**Product**
An air-driven rehabilitation glove that opens and closes the paralysed right hand of an adult. It plugs into our existing desk unit.

**Who needs it**
- People exercising at home after a stroke, often helped by a relative.
- We sell online. Poor fit and parcel damage cause most returns.

**What it must do**
- Curl and straighten all five digits over the wearer's whole range, summed over three joints: 210° for the index, middle and ring fingers, 180° for the little finger, 120° for the thumb.
- Let the closed hand lift a light 0.1 kg ball.
- Let a helper spare any one digit, by hand and without tools.
- Release the hand when the air hose is pulled out.

**Fit and comfort**
- Large adult hand. Middle and ring fingers lie 20 mm apart at the knuckles; finger joints lie about 9 mm under the glove's back.
- Adjustable without tools.
- Nothing hard may touch the skin.
- On the fingers, nothing higher than 30 mm above the cloth.
- At most 220 g with hose.

**Supply**
- One socket, 5 mm bore, for all air.
- Working pressure -0.6 to +1 bar; pump limits -0.8 and +1.2 bar.
- The desk unit limits pressure and time.
- At least 0.6 m of hose.

**Handling and post**
- Used indoors, seated at a table.
- Each hard part on the back must stand a 30 N press, as in a squeezed parcel.

**Volume and cost**
- 30,000 a year.
- An affordable home product: cost matters a great deal, but not at the price of returns.

**Maker**
- A sewing workshop with small moulding presses.
- Thin-walled hollow parts must be bought in.
- The tacking machine's needle bar is 7.2 mm across and must clear anything hard.

**Design reasoning**

**What the hand asks for**

The wearer's own joints are the hinges, so the glove needs no rigid ones. It must push each digit closed, pull it open, and change length as the digit bends. With joints 9 mm under the back, a finger's back grows by 9 × 3.67 rad = 33 mm between straight and a 210° fist.

The ball weighs 0.98 N. If the thumb carries it alone on a lever of some 80 mm, that takes 0.08 N m. Opening has no load figure, but the same actuator must do it at only -0.6 bar.

**One bellows along each digit**

A moulded rubber finger that bends under pressure closes a hand well, but vacuum merely flattens it, so opening would need a second chamber or a spring. A corrugated tube works both ways: pressure lengthens it and curls the digit, vacuum shortens it and straightens the digit.

The 20 mm between middle and ring fingers limits its diameter. I take 19 mm over the crests and 11 mm at the roots, which leaves 1 mm between those two. The mean diameter at the middle of the wall is 14.6 mm, or 167 mm²: 16.7 N at +1 bar and 10 N at -0.6 bar. A 15 × 9 mm tube would have 106 mm² and pull with 6.3 N. With folds equally stiff, they would take nearly all of that at the straight finger.

The tube is bought: blown TPE, 92 Shore A, 0.4 mm thick in the folds and 0.7 mm in the necks. It has four folds between necks, and one uncut length serves a digit.

**How high the bellows stands**

Height is leverage. With its axis 14 mm over the cloth, the bellows works 14.75 mm from the cloth's middle and 23.75 mm from the joints. An axis at 10 mm would just clear the crests, but would lose 27% of the closing lever. The crests reach 23.5 mm, inside the 30 mm limit.

At the middle finger's fist each 20 mm pitch bends 30° and its back stretches 3.2 mm. The folds are then 5.9 mm past their free length; at about 0.85 N/mm they take 5 N. That leaves 11.7 N × 14.75 mm = 0.17 N m.

At the straight finger the folds are 7.0 mm short and take 5.9 of the 10 N: 4.1 N × 23.75 mm = 0.10 N m. The little finger closes its folds further and keeps about 0.08 N m.

**A back that stretches**

An inextensible back would resist the fist. Under each digit runs a plush-backed elastic tape, 20 × 1 mm, that takes 12 N at 25% stretch; the 1.5 mm neoprene above it adds 5 N. Together they balance the bellows at 1 bar. The back is cut for a half-curled hand, so it lies slack when the finger is straight.

The palm side of each finger sleeve is cut as long as the straight finger needs, or it would pull the digit shut.

**Holding plastic to cloth without touching skin**

A long thin tube under thrust buckles, so a clip holds it every 20 mm: 28 in all. Rivets or backing plates would put something hard against the finger. Each clip instead has a thin sole that is buttoned through a slot into the pocket between cloth and tape, and the tape covers it. The clips are moulded in PP.

The fingertip cap takes the whole moment, 16.7 N × 14.75 mm = 0.25 N m, which would tip a plain button. Its sole runs 12 mm back as a tongue and is cemented to cloth and tape. The cap is ABS because the cement holds on it.

The collar at the root is acetal, about twice as strong as PP. It stands on a narrow keel, so that the straps can pass under its sides. Two tabs, thinned to 0.6 mm where the needle goes through, are bar-tacked to the body. Their stitch grooves lie 5 mm from the hood, which leaves the needle bar 1.4 mm. The grooves are 32 mm apart, so the thrust lifts one tack by about 16.7 × 14 / 32 = 7 N.

**One hose, five digits**

The desk unit has one socket, so the air divides on the hand. Five hoses to the desk would be heavy and would still need a divider. A flat case on the wrist, 82 × 46 mm, holds a small ABS distributor. Each branch has a bought three-way stopcock with a quarter turn. Shut, it closes the branch and opens the digit to a 1 mm vent in its side. It costs somewhat more than a plain one.

The stopcock handles are 27 mm long on a 20 mm pitch. The branches fan out, which sets the handles askew, and the row steps down with the hand; that lets shut neighbours pass.

Branches are 6 × 4 mm TPU tube. The ring finger's feed steps furthest aside and is given longer bends. The hose is silicone, roughly 0.75 m long, and ends in an acetal plug with an O-ring.

**A glove that opens flat**

The body is 2 mm loop-faced neoprene with a wrap-over flap at the wrist. Its cuff runs on beneath the whole case and ends about 3 mm behind it. Three loose straps run between the digits and have hook patches at both ends, so both ends adjust and peel off. A strap sewn at one end would adjust only at the other.

**Cut, sewn, moulded**

At 30,000 a year, steel-rule dies suit all flat cloth. Only the thumb sleeve and the web cushion are formed warm. Clips, at 840,000 a year, justify a mould with many cavities and no slides, so every recess faces one of two plates. Caps and collars open sideways, where the bellows snaps in, and need a side pin for the round seat.

**Sew first, add plastic later**

1. Sew body, back, tapes and sleeves while the cloth can lie flat.
2. Draw each fingertip over its cap's tongue and let the cement set.
3. Press two plugs into each bellows and fit its feed tube.
4. From the thumb to the little finger, tack on the collar, button in the clips and snap the bellows in sideways.
5. Build the air side, close the case with two screws from below, push the stopcocks into the feeds and glue the case to its pad.
6. Fit the straps and cycle the glove on a dummy hand.

A leaking finger bellows should snap out again, once those on its little-finger side are out and the cloth is bent to swing the next collar and clips aside; that is to be tested. The cemented caps stay.

**Check against the brief**

- **Range:** to be tested. With linear folds the back can stretch 22 mm at 1 bar; the furthest-closing finger needs 9 mm × 2.27 rad = 20 mm from the half curl. Folds that stiffen would stretch it less, and call for a softer tape. The glove has no stops: the hand and the desk unit end the travel.
- **0.1 kg ball:** to be tested. The need is 0.08 N m at the thumb and about 0.06 at a finger. My 0.17 N m treats the folds as a linear spring. They stiffen when spread, and I expect only 0.07 to 0.13 N m at a full fist. The low end is below the thumb's need, but the thumb bends only 20° a pitch to the finger's 30° and should keep more; if it measures under 0.08 N m, the tube must get more flexible folds.
- **Opening the hand:** to be tested, with 0.08 to 0.10 N m available. A strongly clenched hand may resist it; what resistance the glove must overcome is still to be asked of the buyer.
- **Sparing a digit:** met, with one stopcock each. All open digits share one pressure.
- **Release when the hose is pulled:** met with each handle at either end of its turn. Open digits vent through the hose. A shut digit would keep its air behind a plain stopcock; the three-way one has already vented it. A handle left about halfway seals the digit from both sides, and then still holds its air. That miss stays open: the stopcock needs a stem that vents the digit wherever its branch is shut, which isn't in the model yet.
- **Fit:** adjustment without tools is met; one hand size is covered.
- **Nothing hard on the skin:** to be tested. The tape covers every sole, and the cuff covers the wrist beneath the whole case. A cuff that ended 11 mm short would leave the case some 4 mm above the bare wrist, to touch it at a backward bend of about 20° (tan 20° = 4 / 11).
- **Height:** met, 23.5 mm.
- **Mass:** estimated at 177 to 202 g; to be weighed.
- **Supply:** the plug's 4.8 mm nose fits the 5 mm socket; sealing at the pump's limits is to be tested.
- **Hose length:** met, roughly 0.75 m.
- **30 N press:** to be tested. I expect 27 MPa in a clip, close to what PP bears for a short time. In a parcel squeezed for days it would creep, so the clip needs thicker walls or a stronger plastic. A PP collar on hard ground might yield at a 20 N knock; on the glove the cloth should give first, but under a steady press the collar still passes on the full 30 N. Acetal bears about 60 MPa to PP's 30, so the same collar should stand 20 × 60 / 30 = 40 N. Caps, stopcocks and case have yet to be worked out.
- **Needle clearance:** 1.4 mm beside the collar's hood. The keel's sloping toe, up to 3 mm high, runs in under the bar; that the bar stops above it is to be tested, and the toe shortened if it doesn't.
- **Cost:** not costed.

The buttoned soles, the cement joint and the bar-tacking through acetal are untried, and need load tests before release. The tightest feed bends, near 12.6 mm radius, lie close to where I expect the tube to kink; if a sample does, those feeds need longer bends too.

design.py (build123d, millimetres) builds the pieces and their assembly, and ends with product, the parts list, where each made piece names the folder of its shop programs. Its other words: bodies: what moves as one, the first standing still; joins: how the copies of a body hold; joints: a tree, each at 0 in the pose drawn; stops: copies that meet at the end of a range; cables: drawn only; order: each copy with the way it comes from, and how far; show: about six seconds of the product at work; stands: false if it is held, hung or bolted down; slings: cloth or cord fast to two bodies; yearly: how many are made in a year; spec: the ratings, loads, sizes and flows of such a product; drives: what moves each axis; tools: tool points with their payload. Part 1 of 2:

FILE: design.py
"""Pneumatic hand rehabilitation glove, right hand, as worn with the fingers half curled.

The hand's frame: x along the hand from about 14 mm inside the cuff's edge, y toward the thumb, z out of the back of the hand.
The pump and its board are in a desk unit of their own; the glove ends at its hose plug.
"""
import math
from functools import cache
from itertools import accumulate
from typing import NamedTuple

from build123d import *


HAND = Pos(0, 0, 50.6) * Rot(0, -32, 0) * Rot(-90, 0, 0)

# ---------------------------------------------------------------- sizes: cloth
BODY_T = 2                      # loop-faced neoprene
CLOTH_T = 1.5                   # jersey-faced neoprene
LINING_W, LINING_T = 20, 1      # a plush-backed elastic tape is zigzagged under each digit; it carries the bellows' pull, and pads the clips' soles against the skin
LINING_GIVE = 0.25              # tape and strip together stretch so much under the bellows' thrust at 1 bar, to follow the back of a bending finger
JOINT_DEPTH = 9                 # the wearer's joints lie this far under the strip
BACK, PALM = 20, -20            # the middle of the body's cloth on the back and on the palm
HOOK_T, PAD_T = 1, 4            # hook tape, and the cushioned hook pads at the palm ends of the narrow straps
FLAP = PALM - BODY_T - HOOK_T
SHOULDER = (18, -101, (0, -7, BACK))        # tilt, heading and a point of the slope that carries the manifold and the little finger
THUMB_SLOPE = (54, 118, (0, 14, BACK))      # and of the one that carries the thumb
# The body's flat pattern, from the thumb seam round the wrist and the flap to the little finger
BOUND_EDGES = {"palm": [(61, 127), (54, 132), (41, 128), (9, 117)],
               "wrist": [(-36, 78), (-25, 58), (-17, 38), (-14.5, 19), (-13.5, 0), (-14, -21), (-14, -47), (-14, -74), (-16, -92), (-19, -105), (-20, -117), (-15, -127),
                         (-5, -134), (9, -134), (24, -124), (41, -111), (72, -97), (87, -91), (101, -85), (108, -73), (108, -54)]}
KNUCKLE_SEAM = [(101, -42), (106, -26), (106, 14), (103, 41)]       # the blue back is butted to the body here
THUMB_WEB = [(103, 41), (106, 42), (103, 60), (92, 63)]
THUMB_SEAM = [(61, 127), (68, 111), (78, 90), (82, 79)]
UNDER_FLAP = [(9, 117), (-13, 113), (-36, 78)]
BINDING_W, BINDING_T = 6, 0.5
FLAP_HOOK = (40, 22, (30, 2), -48)                  # length, width, place and heading
NARROW_W, NARROW_WAIST, NARROW_HOOK = 20, 8, (25, 11)
WIDE_W, WIDE_WAIST, WIDE_HOOK = 28, 24, (29, 16)
TUCKS = (20, 1, 3)                                  # of a gathered strap: their length, and how far off its middle they begin and end
WEB = Pos(116, 44, -2) * Rot(0, 0, 54) * Rot(0, -21, 0) * Rot(-2, 0, 0)         # where the wide strap turns up into the web of the thumb
WEB_TURN, WEB_R, PAD_LEGS = 68, 11, (30, 16)        # its turn there, and how far its cushion reaches behind it and above it
LOBE_R, LOBE_W, LOBE_SUNK = 7, 13, 2                # the cushion's two rolls: inner radius, width, and how far their centres lie under the strap's face
LOBE_CREASE = 1                                     # the radius of the crease between them
ROOT_W, CROTCH = 20, 4                              # a finger of the blue back at its root, and the depth of the round notch between two
SLIT = (17, 3.6)
TIP_FOLD = (8, 40, 6)                               # a finger's back turns over its tip: how far past the last neck, angle, radius
STRIP_TIP, TIP_SEAM = 16, 0.9                       # where it ends, and its margin outside the sleeve's seam
LINING_STARTS, LINING_TAIL = (13, 62, 102), 15      # where the tape's stretches begin, from the collar's neck, and the width that its rear end is trimmed to
LINING_HUB, LINING_NOSE = -3, 11.5                  # its round end: the centre, from the last neck, and the radius
THUMB_W, THUMB_TIP = 25, -3                         # between the thumb's side walls; the centre of its round tip, from the last neck
THUMB_EDGES = [(37, -11.5, 11.5), (47, -12.8, 13.8)]        # its back widens from its root: how far along, and its two edges
THUMB_MOUTH, THUMB_HEM, THUMB_CURL = 60, 4, 40      # its sleeve: where it begins, the depth of its seam at the tip, and the radius of that seam
THUMB_PAD, THUMB_SUNK = (13.5, 9.5), 2              # the half axes of the sleeve's inside, and how far their centre lies behind the seam
THUMB_DEPTH = 23                                    # its mouth is cut this far below the seam at the tip
PANEL_FLARE = 17                                    # behind the sleeve the panel flares toward the ball of the thumb

# ---------------------------------------------------------------- sizes: actuators
PITCH = 20                      # from neck to neck along the cloth
NECK_L, NECK_D = 7, 11
NECK_CUT = 2.2                  # the tube is cut this far past the middle of its end necks
CREST_D, ROOT_D, FOLDS = 19, 11, 4
CREST_LAND = 0.6
FOLD_WALL, NECK_WALL = 0.4, 0.7         # the necks are blown less, and stay round under vacuum
FREE_PITCH, FOLD_RATE = 25, 0.85        # the tube is blown straight, with its necks this far apart; N a millimetre for one group of folds
SPIGOT_D, SPIGOT_BARB, SPIGOT_BORE, SPIGOT_L = 9.8, 10.3, 7.8, 5.5      # a plug is pressed into the whole neck at each end
FLANGE_D, FLANGE_T = 13.6, 1.3           # its flange lies between ribs, which take thrust and pull
AXIS_H = 14                     # the bellows' axis over the cloth
ARCH_W = 18                     # clips, collars and caps share one arch
SEAT_PLAY, CLIP_LIP, COLLAR_LIP, CAP_LIP = 0.1, 1, 0.6, 0.35      # the necks and the plugs' shoulders snap sideways between two lips into their seats
CLIP_L = 6.5
CLIP_WALL, CLIP_CORE = 0.75, (20, 124)      # foot and hook are cored from both faces down to one web, the hook between these angles
CLIP_BACK = 1.6                             # the seat's wall thickens to this toward the hook's root
END_WALL, ARCH_WALL = 1.2, 1
RIB_T, CAP_RIBS = 1.1, (-3, 3)  # the ribs at a flange; the two behind the tip plug lie over and under the axis
WINDOW_Z = (9.3, 18.7)          # in the far side of a collar or cap
COLLAR_L, COLLAR_WALL, COLLAR_ROOF = 22, 1.7, 21
COLLAR_LUG = 3.5                        # the lugs behind the flange reach this far toward its open side
COLLAR_SKIRT, COLLAR_KEEL = 4, 2.2      # it stands on a keel, so that the straps pass under its sides
TAB_L, TAB_W, TAB_T = 7, 12, 1.3        # its sole runs out in a tab at each end, which is bar-tacked to the body
SEW_GROOVE = (1.6, 0.7)                 # across each tab, where the needle goes through: width and depth
SEW_CLEAR = 5                           # a groove lies this far from the hood, so that the tacker's needle bar comes down beside it
KEEL_TOE = 3.5                          # the keel slopes out this far along each tab, and braces it
CAP_FACE, CAP_CROWN = [(8.8, -1), (9.5, 9), (5.8, 24)], 100     # the domed end: its profile, and its radius across
# Once a digit is sewn, the sole of each clip and cap is buttoned through a slot in the cloth, into a pocket between cloth and tape, so that no plastic meets the skin.
# A clip's slot is less than a third as far round as its sole, and is drawn over it with a button hook, one end after the other
CLIP_SHANK, CAP_SHANK, SHANK_R, SLOT_PLAY = (3, 4), (4, 12), 1.4, 0.2
CLIP_SOLE, CAP_SOLE, SOLE_T, SOLE_R = (9, 14), (19, 14), 0.9, 2.5
# A cap's sole runs back from the last neck as a tapered tongue, which keeps the cap from tipping. Polyurethane cement, let into the pocket
# through the slot, bonds both its faces, so that the slot can't gape and the tape takes the thrust
TONGUE_L, TONGUE_FLAT = 12, 4           # its length, and how far it runs before it falls away with the cloth
TONGUE_T, TONGUE_EDGE = 2.4, 1.1        # the sole's thickness at the shank and at both its ends
CAP_SHANK_X, CAP_MIDDLE = 1, 3
CAP_ROOF, CAP_EAVE = 21.5, 3.2          # a cap's ceiling, and how far toward its open side the roof ends in a land
CAP_FLOOR, CAP_FLOOR_END = 2.3, 6.8     # the floor carries the moment from the dome to the shank: its thickness, and where it meets the dome
DRAFT, SHUT_DRAFT = 1, 3.5


class Digit(NamedTuple):        # its bellows is one uncut tube, and is drawn in three lengths, one to a joint
    root: tuple         # the first neck: x, y and heading on the body
    bends: tuple        # of each group of folds past the knuckle, in degrees
    splay: tuple        # how far each group turns sideways, in the middle length and in the last
    twist: float        # how far its folds lie askew
    travel: tuple       # how far each of its three joints opens and closes from here


# The travel is that of the wearer's joints, which end it: from straight to 210 degrees in all, the little finger to 180, the thumb to 120.
# The glove has no stops, and the desk unit limits its pressure
DIGITS = {"thumb": Digit((77, 9, 5), (25, 21, 17, 15), (0, 0), 0, ((-8, 8), (-38, 16), (-32, 18))),
          "index": Digit((93, 29.5, 3), (15, 18, 22, 25, 27), (-1, 0), -7, ((-14, 42), (-43, 43), (-50, 18))),
          "middle": Digit((97, 4, 0), (16, 16, 17, 18, 20), (1, 0), 7, ((-14, 44), (-37, 48), (-36, 31))),
          "ring": Digit((96, -16, -5), (15, 15, 15, 17, 18), (-3, 4), -5, ((-14, 46), (-32, 50), (-34, 34))),
          "little": Digit((92, -44.5, -5), (37, 31, 22, 20), (-9, -6), 4, ((-24, 30), (-54, 22), (-32, 18)))}
# Each finger's sleeve: the point where its palm side begins, its radius, the flare of its sides, and how far along it the slit lies
SLEEVES = {"index": ((147, 38, -11), 12, 3, 29), "middle": ((146, 2, -4), 11.5, 5, 36), "ring": ((155, -20, -5), 11, 4, 23), "little": ((127, -43, -17), 11, 3, 22)}
ROOT_GROUPS = 2                 # these lie straight on the back of the hand
PIVOTS = (1.6, 3.8, 5.2)        # where a digit bends over the wearer's three joints, counted in necks
THUMB_ROOT = 1.35               # the thumb's first one lies at its seam with the body
FINGERS = list(SLEEVES)

# ---------------------------------------------------------------- sizes: air
TUBE_D, TUBE_BORE, TUBE_BEND = 6, 4, 30
TUBE_PINCH = 0.5                                # the case grips each tube where it leaves
BARB_CREST, BARB_L, AIR_BORE = 4.8, 6, 2.2      # for tube of 4 mm bore
BARREL_D, BARREL_Z = 10.4, (-7, 7)
STEM_D, STEM_TAPER = 7.2, 2                     # across the cross hole; degrees a side
STEM_TIGHT = 0.03                               # the soft, greased stem seals and keeps its setting by this much oversize
STEM_BEAD = 0.35                                # snapped under the barrel
VENT_BORE = 1                                   # a shut stopcock lets the digit's air out through this
HUB_D, HUB_BORE, HANDLE_L, HANDLE_W, HANDLE_H = 11.4, 5.2, 27, 4, 4
LUG_ANGLE, LUG_H, COCK_TURN = 40, 2.8, 90       # two lugs, each in a notch that gives it a quarter turn
COCK_ROW = (51, 16, 20)                         # the fingers' stopcocks stand in one row: its x, the y of the first, and their spacing
COCK_HEIGHTS = (38.5, 35.5, 32, 25)             # it follows the arch of the hand
# A finger's feed turns this far past its stopcock, and this far inside its collar. The ring finger's steps furthest aside, and takes longer bends so that it doesn't kink
FEED_TURNS = {**dict.fromkeys(FINGERS, (3, 3)), "ring": (5, 6)}
CASE_OUTLINE = [((-23, 0), 80), ((-21, 37), 4), ((-1, 41.5), 25), ((19, 37), 9), ((23.5, 0), 70)]      # half the plan: corners and their radii
CASE_CLEAR = 25                                 # the branches run straight this far
CASE_AT = (12, -14, -1)                         # x, y and heading on the cuff's slope
CASE_WALL, CASE_SEAM, CASE_TOP = 1.2, 7.5, 15
CASE_ARCH, CASE_SUNK = 110, 0.15                # the arch of its underside; the sunk face of its cover
CASE_ROUND = 2                                  # the edge round its underside; the corner inside is a wall less
CASE_REVEAL = 0.4                               # the groove round the case, where cover and base meet
PORTS_FRONT, PORTS_REAR = (26, 9, -9, -26), (24, -26)
SCREW_Y, SCREW_SEAT = 33, -1.5
SCREW_D, SCREW_L = 2.2, 13
BOSS_D, BOSS_MEET, POST_D, POST_CUP = 4.4, 4.2, 6.4, 1      # the cover's bosses stand in cups on the base's posts
RIB_Y = 16
GALLERY = (7, 59, 7.5)                          # the distributor
GALLERY_WALL = 1.1
ANCHOR, ANCHOR_AHEAD = (26, 20, 2), 8           # the pad that the case is stuck on, clear of the cuff's binding
PLUG_GRIP_D, PLUG_GRIP_L, PLUG_RIBS = 11, 10, 4
PLUG_NOSE_D, PLUG_L = 4.8, 25                   # the nose slides into the desk unit's 5 mm socket
ORING_AT, ORING = 16.5, (3.5, 1)
LABEL_W, LABEL_D, LABEL_T, LABEL_TURN = 10, 19, 0.2, -62
LABEL_R = (TUBE_D + LABEL_T) / 2 + 0.03         # with its film of glue
THUMB_LOOP = [(-33, 27, 33), (-24, 44, 28), (-6, 47, 25)]
HANK_TURNS, HANK_RISE, HANK_WAIST, HANK_HEADING = 3, 6.8, -72, 16       # the hose lies in a hank, tied at its waist
HANK_FAR = [(-76, 3.6), (-97, 17), (-120, 13), (-124, -9), (-103, -20), (-76, -3.6)]
HANK_NEAR = [(-66, -3.6), (-44, -24), (-20, -20), (-17, 4), (-39, 17), (-66, 3.6)]


# ---------------------------------------------------------------- cloth tools
class Roll(NamedTuple):
    """A round fold in a flat pattern. It begins `start` from the origin along `heading`; a positive angle turns it down."""
    start: float
    heading: float
    angle: float
    radius: float

    @property
    def length(self):
        return math.radians(abs(self.angle)) * self.radius

    @property
    @cache
    def frame(self):
        return Rot(0, 0, self.heading) * Pos(self.start, 0)

    def depth(self, u, v):
        """How far a point of the pattern lies past the fold's beginning."""
        return u * math.cos(math.radians(self.heading)) + v * math.sin(math.radians(self.heading)) - self.start

    @cache
    def move(self, run):
        """The move of the cloth that lies `run` into the fold."""
        r = math.copysign(self.radius, self.angle)
        return self.frame * Pos(0, 0, -r) * Rot(0, math.degrees(run / r), 0) * Pos(-run, 0, r) * self.frame.inverse()

    def beyond(self, run=0):
        return self.frame * Pos(run + 500, 0) * Face.make_rect(1000, 1000)


def on_cloth(sides, u, v=0, w=0):
    """Where a point of the pattern comes to lie, w above the middle of the cloth. Each side is a row of folds, from the flat outward."""
    place = Location()
    for roll in next((side for side in sides if side[0].depth(u, v) > 0), []):
        if roll.depth(u, v) <= 0:
            break
        place *= roll.move(min(roll.depth(u, v), roll.length))
    return place * Pos(u, v, w)


def laid_flat(points, place, sides):
    """The points of the pattern that come to lie nearest to these, each sought from the one before."""
    u, v, found = 0, 0, []
    for point in points:
        for _ in range(8):
            off = ((place * on_cloth(sides, u, v)).inverse() * Pos(point)).position
            u, v = u + off.X, v + off.Y
        found.append(Vector(u, v))
    return found


def rolled(face, roll, low, high):
    """A face of the pattern that lies within one fold, as a solid on that fold's drum."""
    r = math.copysign(roll.radius, roll.angle)

    def wall(edge):
        spots = [edge @ (k / 24) for k in range(25)]
        rails = [[Vector((r + w) * math.sin(p.X / r), p.Y, (r + w) * math.cos(p.X / r) - r) for p in spots] for w in (low - 0.3, high + 0.3)]
        straight = max(abs(p.X - spots[0].X) for p in spots) < 1e-6
        return Face.make_surface_from_curves(*(Edge.make_line(rail[0], rail[-1]) if straight else Edge.make_spline(rail, parameters=list(range(25))) for rail in rails))

    section = Face(Wire.make_polygon([(0, y, z) for y, z in ((-400, low), (400, low), (400, high), (-400, high))]))
    axle, face = Axis((0, 0, -r), (0, roll.angle, 0)), roll.frame.inverse() * face
    drum = Solid.revolve(section.rotate(axle, -4), abs(roll.angle) + 8, axle)
    for k, wire in enumerate([face.outer_wire(), *face.inner_wires()]):
        drum = sorted(drum.split(Shell([wall(e) for e in wire.edges()]), Keep.ALL), key=lambda s: s.volume)[-1 if k else 0]
    return roll.frame * drum


def zones(pattern, sides):
    """The pattern's flats and folds, each as (face, where it comes to lie, its roll or None)."""
    def parted(faces, cutter):
        both = [[f.cut(cutter), f.intersect(cutter)] for f in faces]
        return [[f for pair in both if pair[k] for f in pair[k].faces()] for k in (0, 1)]

    base, found = pattern.faces(), []
    for side in sides:
        base, rest = parted(base, side[0].beyond())
        place = Location()
        for roll in side:
            before, rest = parted(rest, roll.beyond())
            within, rest = parted(rest, roll.beyond(roll.length))
            found += [(f, place, None) for f in before] + [(f, place, roll) for f in within]
            place = place * roll.move(roll.length)
        found += [(f, place, None) for f in rest]
    return found + [(f, Location(), None) for f in base]


def folded(pattern, sides, low, high):
    """The pattern as cloth, from low to high about its middle, folded round the rolls of its sides."""
    first, *others = [place * (rolled(face, roll, low, high) if roll else Solid.extrude(Pos(0, 0, low) * face, (0, 0, high - low))) for face, place, roll in zones(pattern, sides)]
    return first.fuse(*others, glue=True, tol=1e-4) if others else first


def facet(tilt, heading, point):
    """A plane through the point that falls away toward heading, `tilt` from level."""
    return Plane(Pos(point) * Rot(0, 0, heading) * Rot(0, tilt, 0))


def wrap(facets, place=Location(), way=1):
    """The folds that lead the cloth from where it lies over these (plane, radius) in turn: downward, or upward with way -1."""
    side = []
    for plane, radius in facets:
        seen = Plane(place.inverse() * plane.location)
        n, angle = seen.z_dir * way, math.acos(seen.z_dir.Z)
        side.append(Roll(n.dot(seen.origin) / math.sin(angle) - radius * math.tan(angle / 2), math.degrees(math.atan2(n.Y, n.X)), way * math.degrees(angle), radius))
        place = place * side[-1].move(side[-1].length)
    return side


def past(rolls):
    """The move of the cloth that lies beyond all these folds."""
    return math.prod((roll.move(roll.length) for roll in rolls), start=Location())


# ---------------------------------------------------------------- the body
def body_facet(tilt, heading, point):
    return facet(tilt, heading, Vector(point) - Vector(0, 0, BACK))


BODY_SIDES = [wrap([(body_facet(*SHOULDER), 10), (body_facet(90, -99, (0, -32, 0)), 6), (body_facet(180, -99, (0, 0, FLAP)), 17), (body_facet(235, -62, (0, 29, FLAP)), 20)]),
              wrap([(body_facet(*THUMB_SLOPE), 14), (body_facet(180, THUMB_SLOPE[1], (0, 0, PALM)), 17)])]


def heading_of(tangent):
    return math.degrees(math.atan2(tangent.Y, tangent.X))


@cache
def button_slot(shank=CLIP_SHANK):
    with BuildSketch() as slot:
        RectangleRounded(shank[0] + SLOT_PLAY, shank[1] + SLOT_PLAY, SHANK_R)
    return slot.sketch


def cloth(pattern, sides, thickness):
    with BuildPart() as part:
        add(folded(pattern, sides, -thickness / 2, thickness / 2))
    return part.part


def body_pattern():
    first_clip = on_digit("thumb", 1)
    at, ahead = laid_flat([first_clip.position, (first_clip * Pos(1, 0)).position], Pos(0, 0, BACK), BODY_SIDES)
    with BuildSketch() as pattern:
        with BuildLine():
            Spline(BOUND_EDGES["palm"])
            Polyline(UNDER_FLAP)
            Spline(BOUND_EDGES["wrist"])
            Polyline(BOUND_EDGES["wrist"][-1], *KNUCKLE_SEAM, *THUMB_WEB[1:], *THUMB_SEAM[::-1])
        make_face()
        add(Pos(at) * Rot(0, 0, heading_of(ahead - at)) * button_slot(), mode=Mode.SUBTRACT)
    return pattern.sketch, BODY_SIDES, BODY_T


def make_body():
    return cloth(*body_pattern())


def binding(edge):
    """Elastic tape, folded over an edge of the body."""
    line = Edge.make_spline([Vector(p) for p in BOUND_EDGES[edge]])
    spots = [(line @ t, (line % t).cross(Vector(0, 0, 1))) for t in (k / 60 for k in range(61))]

    def band(inner, outer, first, last):
        rails = [Edge.make_spline([p + n * way for p, n in spots[first:last]]) for way in (-inner, outer)]
        return Face(Wire([*rails, *(Edge.make_line(rails[0] @ t, rails[1] @ t) for t in (0, 1))]))

    half = BODY_T / 2
    with BuildPart() as tape:
        add(folded(band(BINDING_W, BINDING_T, 1, -1), BODY_SIDES, -half - BINDING_T, half + BINDING_T))
        add(folded(band(BINDING_W + 1, 0, 0, None), BODY_SIDES, -half, half), mode=Mode.SUBTRACT)
    return tape.part


def make_cuff_binding():
    return binding("wrist")


def make_palm_binding():
    return binding("palm")


def patch_pattern(length, width, thickness):
    with BuildSketch() as pattern:
        RectangleRounded(length, width, 2)
    return pattern.sketch, [], thickness


def make_flap_hook():
    return cloth(*patch_pattern(*FLAP_HOOK[:2], HOOK_T))


def make_wide_hook():
    return cloth(*patch_pattern(*WIDE_HOOK, HOOK_T))


def make_narrow_hook():
    return cloth(*patch_pattern(*NARROW_HOOK, PAD_T))


def make_back_hook():
    return cloth(*patch_pattern(*NARROW_HOOK, HOOK_T))


def make_anchor_pad():
    return cloth(*patch_pattern(*ANCHOR))


# ---------------------------------------------------------------- the palm straps
class Strap(NamedTuple):        # it is loose, with a round hook tab at each end: one on the palm, one on the back of the hand
    end: tuple          # the palm end: x, y, z, heading, and its lift over the straps below
    rolls: list         # the folds that lead it across the palm
    facets: list        # and the planes, each with the radius of its fold, over which it climbs to the back
    route: list         # its middle line: x, y, z and its width there
    hook: tuple
    insets: tuple       # from each of its ends to the hook patch


ON_FLAP, ON_PALM = FLAP - BODY_T / 2 - HOOK_T - CLOTH_T / 2, FLAP - BODY_T / 2 - CLOTH_T / 2
ON_BACK = (BODY_T + CLOTH_T) / 2 + HOOK_T
OVER_BACK, OVER_SHOULDER = -Plane.XY.offset(BACK + ON_BACK), -facet(*SHOULDER).offset(ON_BACK)
WEB_ROLL = Roll(0, 0, -WEB_TURN, WEB_R)
STRAPS = {"wide": Strap((43, -27, ON_FLAP, 31, 0), [], [(Plane(WEB), 12), (Plane(WEB * past([WEB_ROLL])), WEB_R), (OVER_BACK, 5)],
                        [(55, -20, -26, WIDE_W), (76, -7, -26, WIDE_W), (92, 8, -18, WIDE_W), (104, 27, -10, WIDE_WAIST), (115, 43, -2, WIDE_WAIST), (118, 52, 12, WIDE_WAIST),
                         (107, 54, 23, WIDE_W - 1), (94, 51, 23, WIDE_W), (82, 47.5, 23, WIDE_W)], WIDE_HOOK, (8, 7)),
          "index": Strap((44, 14, ON_PALM, 1, 2.5), [Roll(62, 0, -78, 36)], [(OVER_BACK, 12)],
                         [(54, 14, -25, NARROW_W), (79, 15, -26, NARROW_W), (126, 17, -23, NARROW_W), (141, 18.5, 2, NARROW_WAIST), (134, 17.8, 23, NARROW_WAIST - 1), (111, 17.2, 23, NARROW_WAIST),
                          (92, 16.7, 23, NARROW_W), (78, 16.3, 23, NARROW_W), (63, 16, 23, NARROW_W)], NARROW_HOOK, (10, 8)),
          "ring": Strap((43, 45, ON_PALM + 1, -23, 6), [Roll(42, -20, -7, 60), Roll(88, -14, -74, 30)], [(OVER_SHOULDER, 9)],
                        [(52, 41, -25, NARROW_W), (74, 32, -27, NARROW_W), (95, 15, -28, NARROW_W), (118, -8, -27, NARROW_W), (133, -27, -5, NARROW_WAIST + 2), (133, -31.6, 12, NARROW_WAIST - 1),
                         (114, -30.3, 22, NARROW_WAIST), (96, -31.5, 21, NARROW_W - 2), (82, -30.5, 20, NARROW_W), (68, -29, 20, NARROW_W)], NARROW_HOOK, (9, 8))}


def strap_place(name):
    *point, heading, lift = STRAPS[name].end
    return Pos(*point) * Rot(0, 0, heading) * Rot(0, lift, 0)


@cache
def strap_sides(name):
    strap = STRAPS[name]
    return [strap.rolls + wrap(strap.facets, strap_place(name) * past(strap.rolls), -1)]


@cache
def strap_stations(name):
    return laid_flat([station[:3] for station in STRAPS[name].route], strap_place(name), strap_sides(name))


def strap_rail(name, side, steps=4):
    """The points of one edge of a strap's pattern."""
    stations, widths = strap_stations(name), [station[3] for station in STRAPS[name].route]
    line = Edge.make_spline(stations)
    marks = [*zip((0, *map(line.param_at_point, stations[1:-1]), 1), widths)]
    spots = [(a + (b - a) * k / steps, wide + (narrow - wide) * math.sin(math.pi / 2 * k / steps) ** 2) for (a, wide), (b, narrow) in zip(marks, marks[1:]) for k in range(steps)]
    return [line @ t + (line % t).cross(Vector(0, 0, side * width / 2)) for t, width in spots + marks[-1:]]


def strap_end(name, end):
    """The tip of a strap in its pattern, looking along it; end 0 is on the palm, -1 on the back."""
    left, right = (strap_rail(name, side)[end] for side in ((1, -1) if end else (-1, 1)))
    return Pos((left + right) / 2) * Rot(0, 0, heading_of(left - right) - 90) * Pos(-(left - right).length / 2, 0)


def hook_place(name, end, w):
    """The middle of the hook patch at that end, w toward the hand from the middle of the strap."""
    strap = STRAPS[name]
    flat = Plane(strap_end(name, end) * Pos(strap.insets[end] + strap.hook[0] / 2, 0))
    return strap_place(name) * on_cloth(strap_sides(name), flat.origin.X, flat.origin.Y, w) * Rot(0, 0, heading_of(flat.x_dir))


def strap_pattern(name):        # where a strap is gathered, it is cut narrower
    rails = [strap_rail(name, side) for side in (1, -1)]
    with BuildSketch() as pattern:
        with BuildLine():
            for rail, end in zip(rails, (0, -1)):
                Spline(rail)
                ThreePointArc(rails[0][end], strap_end(name, end).position, rails[1][end])
        make_face()
    return pattern.sketch, strap_sides(name), CLOTH_T


def make_wide_strap():
    return cloth(*strap_pattern("wide"))


def make_index_strap():
    return cloth(*strap_pattern("index"))


def make_ring_strap():
    return cloth(*strap_pattern("ring"))


def round_the_web(section, beyond=0):
    """A section across the wide strap, carried along it through the web of the thumb."""
    axle = Axis((0, 0, WEB_R), (0, -1, 0))
    with BuildPart() as part:
        extrude(section, PAD_LEGS[0] + beyond, dir=(-1, 0, 0))
        revolve(section, axle, WEB_TURN)
        extrude(section.rotate(axle, WEB_TURN), PAD_LEGS[1] + beyond, dir=Vector(1, 0, 0).rotate(Axis.Y, -WEB_TURN))
    return part.part


def lobes(radius):
    with BuildSketch() as both:
        with Locations([(side * LOBE_W / 2, LOBE_SUNK - CLOTH_T / 2) for side in (1, -1)]):
            Circle(radius)
        fillet([v for v in both.vertices() if abs(v.X) < 0.01 and v.Y < 0], LOBE_CREASE + LOBE_R + CLOTH_T - radius)
    return both.sketch


def make_web_pad():     # the cushion on the wide strap: the seam along its middle quilts it into two rolls
    with BuildSketch(Plane.YZ) as section:
        add(lobes(LOBE_R + CLOTH_T))
        add(lobes(LOBE_R), mode=Mode.SUBTRACT)
        with Locations((0, -CLOTH_T / 2)):
            Rectangle(2 * LOBE_W, LOBE_W, align=(Align.CENTER, Align.MAX), mode=Mode.INTERSECT)
    with BuildPart() as pad:
        add(round_the_web(section.sketch))
        split(bisect_by=Plane.XY.offset(PAD_LEGS[1]), keep=Keep.BOTTOM)
    return pad.part


# ---------------------------------------------------------------- the digits
FOOT, AXIS, UNDER = CLOTH_T / 2, CLOTH_T / 2 + AXIS_H, CLOTH_T / 2 + LINING_T       # from the middle of the cloth: its face, the bellows' axis, the lining's face
GROUP_L = PITCH - NECK_L
CUFF_SLOPE = Pos(SHOULDER[2]) * Rot(0, 0, SHOULDER[1] + 90) * Rot(SHOULDER[0], 0, 0) * Rot(0, 0, -SHOULDER[1] - 90) * Pos(-Vector(SHOULDER[2]).X, -Vector(SHOULDER[2]).Y)
GROUNDS = {"thumb": Pos(THUMB_SLOPE[2]) * Rot(0, 0, THUMB_SLOPE[1] - 90) * Rot(-THUMB_SLOPE[0], 0, 0), "little": CUFF_SLOPE}


def bends_of(name):
    return (0,) * ROOT_GROUPS + DIGITS[name].bends


def last_neck(name):
    return len(bends_of(name))


def pivots(name):
    return (THUMB_ROOT, *PIVOTS[1:]) if name == "thumb" else PIVOTS


def length_necks(name):
    """The necks between which the three lengths of a bellows lie."""
    return 0, ROOT_GROUPS, 2 * ROOT_GROUPS, last_neck(name)


@cache
def spine(name, u):
    """The middle line of a digit's cloth, laid flat: its frame at u from the collar's neck."""
    turns = [(k, DIGITS[name].splay[k >= length_necks(name)[2]]) for k in range(ROOT_GROUPS, last_neck(name))]
    arcs = [Roll(k * PITCH + NECK_L / 2, 0, turn, GROUP_L / math.radians(abs(turn))) for k, turn in turns if turn]
    return Rot(90, 0, 0) * on_cloth([arcs] if arcs else [], u) * Rot(-90, 0, 0)


def flat(name, u, v):
    at = (spine(name, u) * Pos(0, v)).position
    return Vector(at.X, at.Y)


@cache
def curl(name):
    """The folds of a digit's cloth: one between each two necks past the knuckle, and one over a finger's tip."""
    def fold(middle, length, angle, skew):
        heading = heading_of(Plane(spine(name, middle)).x_dir) + skew
        return Roll(flat(name, middle, 0).rotate(Axis.Z, -heading).X - length / 2, heading, angle, length / math.radians(angle))

    start, angle, radius = TIP_FOLD
    over_tip = math.radians(angle) * radius
    folds = [fold((k + 0.5) * PITCH, GROUP_L - 1, bend, DIGITS[name].twist) for k, bend in enumerate(bends_of(name)) if bend]
    return [folds + [fold(last_neck(name) * PITCH + start + over_tip / 2, over_tip, angle, 0)] * (name in FINGERS)]


@cache
def along_digit(name, u):
    """The frame in the middle of a digit's cloth at u, as its collar sees it."""
    at = flat(name, u, 0)
    return on_cloth(curl(name), at.X, at.Y) * Pos(-at) * spine(name, u)


@cache
def on_digit(name, neck, w=0):
    """The frame at a digit's neck (counted from the collar), w above the middle of its cloth."""
    x, y, heading = DIGITS[name].root
    return GROUNDS.get(name, Pos(0, 0, BACK)) * Pos(x, y) * Rot(0, 0, heading) * along_digit(name, neck * PITCH) * Pos(0, 0, w)


# The blue back is one blank with four fingers. Here they are parted from it at their roots, so that each can follow its digit
BACK_SIDES = [BODY_SIDES[0][:1]]


@cache
def finger_roots():
    """Where the fingers leave the back's pattern, from the little one on: for each edge, its corner and the point beside the bottom of the notch."""
    spots = [(on_digit(name, PIVOTS[0]) * Pos(-back, side * ROOT_W / 2)).position for name in FINGERS[::-1] for side in (-1, 1) for back in (0, CROTCH)]
    found = laid_flat(spots, Pos(0, 0, BACK), BACK_SIDES)
    return [*zip(found[::2], found[1::2])]


def crotches():
    edges = finger_roots()
    return [Edge.make_bezier(a, a + (behind_a - a) * 4 / 3, b + (behind_b - b) * 4 / 3, b) for (a, behind_a), (b, behind_b) in zip(edges[1::2], edges[2::2])]


def back_flank():
    """The back's edge on the little finger's side, which swells out from the body."""
    (corner, behind), root = finger_roots()[0], Vector(KNUCKLE_SEAM[0])
    return Edge.make_bezier(root, root + Vector(3, -ROOT_W / 2), corner + (behind - corner) * 5, corner)


def back_cloth_pattern():
    corners = [corner for corner, _ in finger_roots()]
    slots = laid_flat([on_digit(name, 1).position for name in FINGERS], Pos(0, 0, BACK), BACK_SIDES)
    with BuildSketch() as pattern:
        with BuildLine():
            Polyline(*KNUCKLE_SEAM, corners[-1])
            for across in zip(corners[::2], corners[1::2]):
                Line(*across)
            add([back_flank(), *crotches()])
        make_face()
        add([Pos(at) * Rot(0, 0, DIGITS[name].root[2]) * button_slot() for name, at in zip(FINGERS, slots)], mode=Mode.SUBTRACT)
    return pattern.sketch, BACK_SIDES, CLOTH_T


def make_back_cloth():
    return cloth(*back_cloth_pattern())


def toe(name):
    return on_digit(name, last_neck(name) + (STRIP_TIP - TIP_SEAM) / PITCH, -FOOT).position


@cache
def sleeve_place(name):
    """The palm side of a finger's sleeve runs straight from under the finger to the tip of its back."""
    heel = Vector(SLEEVES[name][0])
    return Plane(heel, x_dir=toe(name) - heel, z_dir=(toe(name) - heel).cross(on_digit(name, last_neck(name) - 2).position - heel).cross(toe(name) - heel)).location


def sleeve_mouth(name):
    """Where the seam of a finger's sleeve begins on its back. The palm side is cut as long as the straight finger needs from there; curled, its spare cloth stands out behind as a tongue."""
    heel, radius, *_ = SLEEVES[name]
    return last_neck(name) * PITCH + STRIP_TIP - TIP_SEAM - math.sqrt((toe(name) - Vector(heel)).length ** 2 - (2 * radius - JOINT_DEPTH) ** 2)


def on_sleeve(name, u, v):
    """A point under a finger's back, as its sleeve sees it: how far along, how far round from the keel, and how far outside."""
    _, radius, flare, _ = SLEEVES[name]
    p = (sleeve_place(name).inverse() * on_digit(name, u / PITCH, -FOOT) * Pos(0, v)).position
    turn = min(math.atan2(abs(p.Y), radius - p.Z), math.radians(90 - flare))
    girth = radius * turn + abs(p.Y) * math.cos(turn) - (radius - p.Z) * math.sin(turn)
    return p.X, math.copysign(girth, p.Y), abs(p.Y) * math.sin(turn) + (radius - p.Z) * math.cos(turn) - radius


@cache
def sleeve_seam(name, margin=0):
    """The points (u, v) of a finger's back where its sleeve meets it, from the mouth round the tip and back."""
    first, hub = sleeve_mouth(name), last_neck(name) * PITCH + CAP_MIDDLE
    flank = [first + (hub - first) * k / 6 for k in range(6)]
    seam = []
    for u, angle in [*((u, -90) for u in flank), *((hub, a) for a in range(-90, 91, 15)), *((u, 90) for u in flank[::-1])]:
        ray, reach = Vector(1, 0).rotate(Axis.Z, angle), ROOT_W / 2
        for _ in range(6):
            reach += margin - on_sleeve(name, u + reach * ray.X, reach * ray.Y)[2]
        seam.append((u + reach * ray.X, reach * ray.Y))
    return seam


def sleeve_sides(name):
    _, radius, flare, _ = SLEEVES[name]
    return [[Roll(-radius * math.radians(90 - flare), 90, 2 * flare - 180, radius)]]


def sleeve_wall(name):
    """The flat side wall, from which a sleeve is folded."""
    return sleeve_place(name) * on_cloth(sleeve_sides(name), 0).inverse()


def sleeve_pattern(name):
    """A flared trough whose rim is cut to the curve of the finger's back that it is sewn to."""
    rim = [on_sleeve(name, u, v)[:2] for u, v in sleeve_seam(name)]
    mouth = [(rim[-(k > 0)][0] * abs(k / 6) ** 2.5, rim[-(k > 0)][1] * abs(k / 6)) for k in range(-6, 7)]
    with BuildSketch() as pattern:
        with BuildLine():
            Spline(rim)
            Spline(mouth)
        make_face()
        with Locations((SLEEVES[name][3], 0)):
            Ellipse(SLIT[1] / 2, SLIT[0] / 2, mode=Mode.SUBTRACT)
    return pattern.sketch, sleeve_sides(name), CLOTH_T


def strip_edge(name):
    """The points (u, v) round a digit's back, from one corner of its root to the other."""
    root = pivots(name)[0] * PITCH
    if name in FINGERS:
        shank = [(root, ROOT_W / 2), (root + NECK_L, ROOT_W / 2)]
        return [*((u, -v) for u, v in shank), *sleeve_seam(name, TIP_SEAM), *shank[::-1]]
    half, hub = THUMB_W / 2 + FOOT, last_neck(name) * PITCH + THUMB_TIP
    flank = [(root, -ROOT_W / 2, ARCH_W / 2), *THUMB_EDGES, *((u, -half, half) for u in range(THUMB_MOUTH + 5, hub, 4))]
    tip = [(hub + half * math.cos(math.radians(a)), half * math.sin(math.radians(a))) for a in range(-90, 91, 15)]
    return [*((u, v) for u, v, _ in flank), *tip, *((u, v) for u, _, v in flank[::-1])]


def strip_pattern(name):
    edge = [flat(name, u, v) for u, v in strip_edge(name)]
    shanks = [(neck * PITCH, CLIP_SHANK) for neck in range(ROOT_GROUPS, last_neck(name))] + [(last_neck(name) * PITCH + CAP_SHANK_X, CAP_SHANK)]
    with BuildSketch() as pattern:
        with BuildLine():
            Spline(edge)
            Line(edge[0], edge[-1])
        make_face()
        add([spine(name, u) * button_slot(shank) for u, shank in shanks], mode=Mode.SUBTRACT)
    return pattern.sketch, curl(name), CLOTH_T


def make_thumb_strip():
    return cloth(*strip_pattern("thumb"))


def make_index_strip():
    return cloth(*strip_pattern("index"))


def make_middle_strip():
    return cloth(*strip_pattern("middle"))


def make_ring_strip():
    return cloth(*strip_pattern("ring"))


def make_little_strip():
    return cloth(*strip_pattern("little"))


def make_index_sleeve():
    return cloth(*sleeve_pattern("index"))


def make_middle_sleeve():
    return cloth(*sleeve_pattern("middle"))


def make_ring_sleeve():
    return cloth(*sleeve_pattern("ring"))


def make_little_sleeve():
    return cloth(*sleeve_pattern("little"))


# A digit's tape is one length, cut hot so that it can't fray. It is drawn in three stretches, one to a joint
def lining(name, k):
    hub = last_neck(name) * PITCH + LINING_HUB
    first, last = (*LINING_STARTS, hub + math.sqrt(LINING_NOSE ** 2 - (LINING_W / 2) ** 2))[k:k + 2]
    marks = [first + (last - first) * step / 6 for step in range(7)]
    rails = [[flat(name, u, side * min(LINING_W, LINING_TAIL + (u - LINING_STARTS[0]) / 9) / 2) for u in marks] for side in (1, -1)]
    with BuildSketch() as stretch:
        with BuildLine():
            for rail in rails:
                Spline(rail)
            Line(rails[0][0], rails[1][0])
            if last > hub:
                ThreePointArc(rails[0][-1], flat(name, hub + LINING_NOSE, 0), rails[1][-1])
            else:
                Line(rails[0][-1], rails[1][-1])
        make_face()
    with BuildPart() as tape:
        add(folded(stretch.sketch, curl(name), -UNDER, -FOOT))
        if last > hub:      # its pocket bellies under the cap's sole
            cap = along_digit(name, last_neck(name) * PITCH) * Pos(0, 0, FOOT)
            add(cap * cap_sole(LINING_T))
            add(cap * cap_sole(), mode=Mode.SUBTRACT)
    return tape.part


def make_thumb_root_lining():
    return lining("thumb", 0)


def make_thumb_mid_lining():
    return lining("thumb", 1)


def make_thumb_tip_lining():
    return lining("thumb", 2)


def make_index_root_lining():
    return lining("index", 0)


def make_index_mid_lining():
    return lining("index", 1)


def make_index_tip_lining():
    return lining("index", 2)


def make_middle_root_lining():
    return lining("middle", 0)


def make_middle_mid_lining():
    return lining("middle", 1)


def make_middle_tip_lining():
    return lining("middle", 2)


def make_ring_root_lining():
    return lining("ring", 0)


def make_ring_mid_lining():
    return lining("ring", 1)


def make_ring_tip_lining():
    return lining("ring", 2)


def make_little_root_lining():
    return lining("little", 0)


def make_little_mid_lining():
    return lining("little", 1)


def make_little_tip_lining():
    return lining("little", 2)


# ---------------------------------------------------------------- the thumb's panel and sleeve
THUMB_END = on_digit("thumb", last_neck("thumb")) * Pos(THUMB_TIP, 0, -THUMB_HEM)       # the centre of the seam's round tip
THUMB_AXLE = Axis((0, 0, -THUMB_CURL), (0, -1, 0))
THUMB_WALL = on_digit("thumb", 0) * Pos(THUMB_MOUTH, THUMB_W / 2) * Rot(-90, 0, 0)
PANEL_PLACE = THUMB_WALL * Pos(-3, 0) * Rot(0, PANEL_FLARE, 0)


@cache
def panel_sides():
    """From its flared flat the panel runs forward round the thumb's tip, and turns over to the thumb's back and to the palm."""
    wall = wrap([(Plane(THUMB_WALL), 15)], PANEL_PLACE, -1)
    tip = Plane((PANEL_PLACE * past(wall)).inverse() * THUMB_END)
    return [[*wall, Roll(tip.origin.dot(tip.x_dir), heading_of(tip.x_dir), 180, THUMB_W / 2)], [Roll(-2.5, -117, 58, 14)], wrap([(facet(180, 0, (0, 0, PALM)), 17)], PANEL_PLACE)]


def thumb_seam():
    """The frames along the seam of the thumb's sleeve, from its mouth on the palm's side round the tip and back."""
    sweep = math.degrees(math.acos(1 - THUMB_DEPTH / THUMB_CURL))
    flank = [Pos(-CLOTH_T, 0, -THUMB_CURL) * Rot(0, -sweep * k / 8, 0) * Pos(0, 0, THUMB_CURL) for k in range(8, 0, -1)]
    frames = [*flank, *(Rot(0, 0, -angle) for angle in range(0, 181, 15)), *(place * Rot(0, 0, 180) for place in flank[::-1])]
    return [THUMB_END * place * Pos(0, THUMB_W / 2) for place in frames]


@cache
def panel_edges():
    """In the panel's pattern: its seams with the body, with the thumb's back, and with the sleeve."""
    back = [(on_digit("thumb", u / PITCH, -FOOT) * Pos(0, v)).position for u, v in strip_edge("thumb")[-2::-1] if v > 0 or u > THUMB_MOUTH]
    body = [(Pos(0, 0, BACK) * on_cloth(BODY_SIDES, *(Vector(a) + (Vector(b) - Vector(a)) * t))).position for a, b in zip(THUMB_SEAM, THUMB_SEAM[1:]) for t in (0, 0.5)]
    body.append((Pos(0, 0, BACK) * on_cloth(BODY_SIDES, *THUMB_SEAM[-1])).position)
    return [laid_flat(edge, PANEL_PLACE, panel_sides()) for edge in (body, back, [place.position for place in thumb_seam()])]


def thumb_panel_pattern():      # one blank with the thumb's back, which stretches to its shape; here they are cut apart along the clips
    body, back, sleeve = panel_edges()
    with BuildSketch() as pattern:
        with BuildLine():
            Spline(body)
            Spline(body[-1], *back)
            Line(back[-1], sleeve[-1])
            Spline(sleeve)
            Line(sleeve[0], body[0])
        make_face()
    return pattern.sketch, panel_sides(), CLOTH_T


def make_thumb_panel():
    return cloth(*thumb_panel_pattern())


def along_the_thumb(half):
    """Half a section of the thumb's sleeve, carried round its tip and back along both sides of its curl."""
    with BuildPart() as part:
        revolve(half, Axis((0, 0, 0), (0, 0, -1)), 180)
        revolve(half.fuse(half.mirror(Plane.XZ)), THUMB_AXLE, 90)
    return part.part


def make_thumb_sleeve():
    with BuildSketch(Plane.YZ) as half:
        with Locations((0, THUMB_SUNK)):
            Ellipse(*(axis + CLOTH_T for axis in THUMB_PAD))
            Ellipse(*THUMB_PAD, mode=Mode.SUBTRACT)
        Rectangle(THUMB_W, THUMB_W, align=(Align.MIN, Align.MAX), mode=Mode.INTERSECT)
    with BuildPart() as sleeve:
        add(along_the_thumb(half.sketch))
        Box(4 * THUMB_CURL, THUMB_W + CLOTH_T, THUMB_DEPTH, align=(Align.CENTER, Align.CENTER, Align.MAX), mode=Mode.INTERSECT)
    return sleeve.part

# ---------------------------------------------------------------- the actuators
def bellows_skin(name, first, last, inside):
    """The outer skin of a length of bellows between two necks, or the room inside it. The wall is even, however far a fold is spread."""
    wall, step = FOLD_WALL, GROUP_L / FOLDS
    neck, root, crest = NECK_D / 2 - NECK_WALL * inside, ROOT_D / 2 - wall * inside, CREST_D / 2
    flank = 0.75 * wall

    def ring(u, radius, ahead=0, up=0):
        return along_digit(name, first * PITCH).inverse() * along_digit(name, u) * Pos(ahead, 0, AXIS + up) * Edge.make_circle(radius, Plane.YZ)

    def under_crest(bend, height):
        slope = math.atan((step * (1 + height * math.radians(bend) / GROUP_L) - CREST_LAND) / (CREST_D - ROOT_D))
        return (wall - CREST_LAND / 2 * math.cos(slope)) / math.sin(slope) + 0.05

    rings = [ring((first * PITCH + NECK_CUT if first else -NECK_CUT) - inside, neck)]
    for k, bend in enumerate(bends_of(name)[first:last], first):
        low, high = under_crest(bend, AXIS - crest), under_crest(bend, AXIS + crest)
        for fold in range(FOLDS):
            at, valley = k * PITCH + NECK_L / 2 + fold * step, root if fold else neck
            if inside:
                rings += [ring(at, valley, -flank)] * bool(fold) + [ring(at, valley, flank), ring(at + step / 2, crest - (low + high) / 2, up=(low - high) / 2)]
            else:
                rings += [ring(at, valley), *(ring(at + step / 2, crest, side * CREST_LAND / 2) for side in (-1, 1))]
        rings.append(ring((k + 1) * PITCH - NECK_L / 2, neck, -flank * inside))
    rings.append(ring(last * PITCH + NECK_CUT + inside, neck))
    return Solid(Shell([*map(Face.make_surface_from_curves, rings, rings[1:]), *(Face(Wire([end])) for end in (rings[0], rings[-1]))]))


def bellows(name, k):
    necks = length_necks(name)[k:k + 2]
    with BuildPart() as part:
        add(bellows_skin(name, *necks, False))
        add(bellows_skin(name, *necks, True), mode=Mode.SUBTRACT)
    return part.part


def make_root_bellows():
    return bellows("middle", 0)


def make_thumb_mid_bellows():
    return bellows("thumb", 1)


def make_thumb_tip_bellows():
    return bellows("thumb", 2)


def make_index_mid_bellows():
    return bellows("index", 1)


def make_index_tip_bellows():
    return bellows("index", 2)


def make_middle_mid_bellows():
    return bellows("middle", 1)


def make_middle_tip_bellows():
    return bellows("middle", 2)


def make_ring_mid_bellows():
    return bellows("ring", 1)


def make_ring_tip_bellows():
    return bellows("ring", 2)


def make_little_mid_bellows():
    return bellows("little", 1)


def make_little_tip_bellows():
    return bellows("little", 2)


def arch(sole=0):
    with BuildSketch(Plane.YZ) as outline:
        with Locations((0, sole)):
            Rectangle(ARCH_W, AXIS_H - sole, align=(Align.CENTER, Align.MIN))
        fillet(outline.vertices().group_by(Axis.Y)[0], 0.8)
        with Locations((0, AXIS_H)):
            Circle(ARCH_W / 2)
    return outline.sketch


SEAT_D, CLIP_GAP, COLLAR_GAP, CAP_GAP = NECK_D + SEAT_PLAY, NECK_D - 2 * CLIP_LIP, NECK_D - 2 * COLLAR_LIP, NECK_D - 2 * CAP_LIP


def button_block(size, radius, low, high, pull):
    """A shank or sole with round corners from z = low to high, drafted both ways from the plane that its mould parts in."""
    length, width = size if pull == Plane.YZ else size[::-1]
    with BuildPart() as block:
        with BuildSketch(pull):
            Polygon(*upright_box(-width / 2, width / 2, low, high), align=None)
        extrude(amount=length / 2, both=True, taper=DRAFT / 2)
        with BuildSketch():
            RectangleRounded(size[0] + 0.2, size[1] + 0.2, radius)
        extrude(amount=2 * CLOTH_T, both=True, mode=Mode.INTERSECT)
    return block.part


SOLE_TOP = SOLE_T / 2 - CLOTH_T


@cache
def cap_sole(cover=0):
    """A cap's sole with its tongue, thickest at the shank; or, with a cover, the outside of the tape's pocket round it."""
    (length, width), toe = CAP_SOLE, CAP_SOLE[0] - TONGUE_L
    rear, front, top, low, edge = -TONGUE_L - cover, toe + cover, SOLE_TOP - cover / 2, SOLE_TOP - TONGUE_T - cover, TONGUE_EDGE + cover / 2
    with BuildPart() as sole:
        with BuildSketch(Plane.XZ):
            Polygon((rear, low), (CAP_SHANK_X, low), (front, top - edge), (front, top), (-TONGUE_FLAT, top), (rear, low + edge), align=None)
        extrude(amount=width / 2 + cover, both=True, taper=DRAFT / 2)
        with BuildSketch():
            with Locations((toe - length / 2, 0)):
                RectangleRounded(front - rear + 0.2, width + 2 * cover + 0.2, SOLE_R + cover)
        extrude(amount=2 * low, mode=Mode.INTERSECT)
    return sole.part


def make_clip():
    half, web = CLIP_L / 2, CLIP_WALL / 2
    with BuildPart() as clip:
        with BuildSketch(Plane.YZ) as profile:
            add(Plane.YZ.to_local_coords(arch()))
            with Locations((0, AXIS_H)):
                Circle(SEAT_D / 2, mode=Mode.SUBTRACT)
                Polygon((0, CLIP_GAP / 2), (-NECK_D / 2, CLIP_GAP / 2), (-ARCH_W / 2, NECK_D / 2), (-ARCH_W / 2 - 1, NECK_D / 2), (-ARCH_W / 2 - 1, -CLIP_GAP / 2), (0, -CLIP_GAP / 2), align=None, mode=Mode.SUBTRACT)
            fillet([v for v in profile.vertices() if v.X < 0 and CLIP_GAP / 2 - 0.01 < abs(v.Y - AXIS_H) < NECK_D / 2], 0.4)
        extrude(amount=half, both=True, taper=DRAFT)
        with BuildSketch(Plane.YZ.offset(half)) as foot:
            with Locations((0, CLIP_WALL)):
                Rectangle(ARCH_W - 2 * CLIP_WALL, AXIS_H - CLIP_GAP / 2 - 2 * CLIP_WALL, align=(Align.CENTER, Align.MIN))
            with Locations((0, AXIS_H)):
                Circle(SEAT_D / 2 + CLIP_WALL, mode=Mode.SUBTRACT)
            fillet(foot.vertices(), 0.8)
        pocket = extrude(amount=web - half, taper=DRAFT, mode=Mode.SUBTRACT)
        mirror(pocket, Plane.YZ, mode=Mode.SUBTRACT)
        with BuildSketch(Plane.YZ.offset(half)) as hook:
            with Locations((0, AXIS_H)):
                Circle(ARCH_W / 2 - CLIP_WALL)
                Polygon((0, 0), *(Vector(2 * ARCH_W, 0).rotate(Axis.Z, angle) for angle in (CLIP_CORE[0], sum(CLIP_CORE) / 2, CLIP_CORE[1])), align=None, mode=Mode.INTERSECT)
                with PolarLocations((CLIP_BACK - CLIP_WALL) / 2, 1, CLIP_CORE[0]):
                    Circle((SEAT_D + CLIP_BACK + CLIP_WALL) / 2, mode=Mode.SUBTRACT)
            fillet(hook.vertices(), 0.45)
        pocket = extrude(amount=web - half, taper=DRAFT, mode=Mode.SUBTRACT)
        mirror(pocket, Plane.YZ, mode=Mode.SUBTRACT)
        add(button_block(CLIP_SHANK, SHANK_R, -CLOTH_T, SOLE_T / 2, Plane.YZ))
        add(button_block(CLIP_SOLE, SOLE_R, SOLE_TOP - SOLE_T, SOLE_TOP, Plane.YZ))
    return clip.part


def side_slot(diameter, first, last):
    """A round-ended slot about the bellows' axis from x = first to last, open toward -y."""
    with BuildPart() as slot:
        with BuildSketch(Plane.YZ.offset(first)):
            half, flare = diameter / 2, ARCH_W * math.tan(math.radians(DRAFT))
            with Locations((0, AXIS_H)):
                Circle(diameter / 2)
                Polygon((0, half), (-ARCH_W, half + flare), (-ARCH_W, -half - flare), (0, -half), align=None)
        extrude(amount=last - first)
    return slot.part


def side_pocket(corners, radius=0):
    """A drafted pocket with these (x, z) corners, from the open side right through."""
    with BuildPart() as pocket:
        with BuildSketch(Plane.XZ.offset(ARCH_W / 2 + 1)) as outline:
            Polygon(*corners, align=None)
            if radius:
                fillet(outline.vertices(), radius)
        extrude(amount=-ARCH_W - 2, taper=DRAFT / 2)
    return pocket.part


def hood(rear, front, sole=0, lean=DRAFT):
    """The arch from x = rear to front, with draft on its foot and `lean` on its ends, for a mould that opens sideways."""
    with BuildPart() as block:
        extrude(arch(sole), amount=30, both=True)
        for corners, taper in ((upright_box(rear, front, -5, 30), lean), (upright_box(rear - 5, front + 5, sole, 30), DRAFT)):
            with BuildSketch(Plane.XZ):
                Polygon(*corners, align=None)
            extrude(amount=ARCH_W / 2 + 1, both=True, taper=taper, mode=Mode.INTERSECT)
    return block.part


@cache
def cap_outside():
    with BuildPart() as cap:
        with BuildSketch(Plane.XZ):
            with BuildLine():
                ThreePointArc(*CAP_FACE)
                Polyline(CAP_FACE[-1], (-10, CAP_FACE[-1][1]), (-10, CAP_FACE[0][1]), CAP_FACE[0])
            make_face()
        revolve(axis=Axis((-CAP_CROWN, 0, 0), (0, 0, 1)))
        add(hood(-END_WALL, 12), mode=Mode.INTERSECT)
        chamfer([e for e in cap.faces().sort_by(Axis.X)[-1].edges() if e.center().Z > 2], 0.7)
    return cap.part


def hood_room(corners):
    """The room in a cap or collar: a side pocket with these corners, under the arch's wall."""
    with BuildPart() as room:
        add(side_slot(ARCH_W - 2 * ARCH_WALL, -COLLAR_L - NECK_L, 12))
        with Locations((0, 0, AXIS_H)):
            Box(3 * COLLAR_L, ARCH_W - 2 * ARCH_WALL, AXIS_H, align=(Align.CENTER, Align.CENTER, Align.MAX))
            Box(3 * COLLAR_L, ARCH_W, AXIS_H, align=(Align.CENTER, Align.MAX, Align.MAX))
        add(side_pocket(corners), mode=Mode.INTERSECT)
    return room.part


def upright_box(first, last, low, high):
    return [(first, low), (last, low), (last, high), (first, high)]


def window(first, last):
    return side_pocket(upright_box(first, last, *WINDOW_Z), 1)


PULL_X = NECK_CUT + RIB_T                       # the face of the jaws that grip a plug's shoulder
FLANGE_X = PULL_X + 0.2
THRUST_X = FLANGE_X + FLANGE_T + 0.2            # and that of the ribs behind its flange
COLLAR_FRONT = COLLAR_WALL - PULL_X
COLLAR_REAR = COLLAR_FRONT - COLLAR_L
COLLAR_SOLE = (BODY_T - CLOTH_T) / 2            # a collar stands on the thicker black cloth
INLET_BARB = -THRUST_X


def jaw(x, root, tip):
    return [(x, root), (x, tip), (x + RIB_T, tip), (x + RIB_T, root)]


def flange_bay(far_side):
    """The room in a cap, with a jaw on the floor and one under the roof, which also keep the flange against vacuum. far_side: its other corners, upward."""
    floor = far_side[0][1]
    corners = [(0, floor), *jaw(NECK_CUT, floor, AXIS_H - CAP_GAP / 2), *far_side, *jaw(NECK_CUT, 23, AXIS_H + CAP_GAP / 2)[::-1], (0, 23)]
    return [hood_room(corners) & side_pocket(upright_box(-END_WALL, ARCH_W, 0, CAP_ROOF)), side_pocket(corners).split(Plane.XZ.offset(CAP_EAVE))]


def end_seat(way):
    """The round seat of an end neck and its plug's shoulder."""
    return Solid.make_cylinder(SEAT_D / 2, FLANGE_X + 2 * END_WALL, Plane((way * FLANGE_X, 0, AXIS_H), z_dir=(-way, 0, 0)))


def make_tip_cap():
    ribs = [(x, AXIS_H + z + side * RIB_T / 2) for z in CAP_RIBS for x, side in ((7.5 - z / 5, -1), (THRUST_X, -1), (THRUST_X, 1), (7.3 - z / 5, 1))]
    with BuildPart() as cap:
        add(cap_outside())
        add(flange_bay([(CAP_FLOOR_END, CAP_FLOOR), *ribs, (5, 23)]), mode=Mode.SUBTRACT)
        add([side_slot(CAP_GAP, -3, 1), end_seat(1), window(0.4, THRUST_X - 0.4)], mode=Mode.SUBTRACT)
        add(Pos(CAP_SHANK_X, 0) * button_block(CAP_SHANK, SHANK_R, -CLOTH_T, SOLE_T / 2, Plane.XZ))
        add(cap_sole())
    return cap.part


def collar_outside():
    return hood(COLLAR_REAR, COLLAR_FRONT, COLLAR_SKIRT, SHUT_DRAFT)


def make_collar():
    """A hood on two end walls, with one long opening in each side. The plug's flange lies between the front wall and two lugs."""
    rear, front, floor, lug = COLLAR_REAR + COLLAR_WALL, -PULL_X, COLLAR_SKIRT + ARCH_WALL, -THRUST_X - RIB_T
    groove, depth = SEW_GROOVE
    with BuildPart() as collar:
        add(collar_outside())
        bays = [upright_box(rear, lug, floor, COLLAR_ROOF), upright_box(lug - 1, -FLANGE_X, WINDOW_Z[0] - 0.4, WINDOW_Z[1] + 0.4), upright_box(-THRUST_X - 0.1, front, floor, COLLAR_ROOF)]
        add([hood_room(bay) for bay in bays], mode=Mode.SUBTRACT)
        add(hood_room(upright_box(rear, front, floor, COLLAR_ROOF)).split(Plane.XZ.offset(COLLAR_LUG)), mode=Mode.SUBTRACT)
        add(window(rear + 0.4, front - 0.4), mode=Mode.SUBTRACT)
        add([side_slot(COLLAR_GAP, front - 1, 0), end_seat(-1), side_slot(TUBE_D + 2.5, COLLAR_REAR - 1, rear + 1)], mode=Mode.SUBTRACT)
        with BuildSketch(Plane.XZ):
            low, high = COLLAR_SOLE + TAB_T / 2, COLLAR_SKIRT + ARCH_WALL / 2
            Polygon((COLLAR_REAR - KEEL_TOE, low), (COLLAR_FRONT + KEEL_TOE, low), (COLLAR_FRONT - 0.2, high), (COLLAR_REAR + 0.2, high), align=None)
        extrude(amount=COLLAR_KEEL / 2, both=True, taper=DRAFT)
        with BuildSketch(Plane.XZ):
            Polygon(*upright_box(COLLAR_REAR - TAB_L, COLLAR_FRONT + TAB_L, COLLAR_SOLE, COLLAR_SOLE + TAB_T), align=None)
            with Locations([(x, COLLAR_SOLE + TAB_T) for x in (COLLAR_REAR - SEW_CLEAR, COLLAR_FRONT + SEW_CLEAR)]):
                Rectangle(groove, 2 * depth, mode=Mode.SUBTRACT)
        extrude(amount=TAB_W / 2, both=True, taper=DRAFT / 2)
    return collar.part


def turned(points):
    """A piece about the x axis from its half section (x, r)."""
    with BuildPart() as part:
        with BuildSketch():
            Polygon(*points, align=None)
        revolve(axis=Axis.X)
    return part.part


def barb(start, way):
    """The half section of a hose barb, from its root to its tip."""
    r = TUBE_BORE / 2 + 0.1
    return [(start, r), (start + way * BARB_L / 2, r), (start + way * BARB_L / 2, BARB_CREST / 2), (start + way * BARB_L, r - 0.2)]


def plug_side():
    """The half section that both plugs share, from the floor of their hollow round the spigot to the flange's rim. The seat of a collar or cap pinches the neck behind a barb."""
    bore, shank, crest, tip = SPIGOT_BORE / 2, SPIGOT_D / 2, SPIGOT_BARB / 2, NECK_CUT - SPIGOT_L
    barbs = [(tip, shank - 0.3), (-END_WALL - 0.2, crest), (-END_WALL - 0.2, shank), (0.1, shank), (1.3, crest), (1.3, shank)]
    shoulder = [(NECK_CUT, shank), (NECK_CUT, NECK_D / 2), (FLANGE_X, NECK_D / 2)]
    return [(FLANGE_X, bore - 0.1), (tip, bore), *barbs, *shoulder, (FLANGE_X + 0.1, FLANGE_D / 2), (FLANGE_X + FLANGE_T - 0.1, FLANGE_D / 2)]
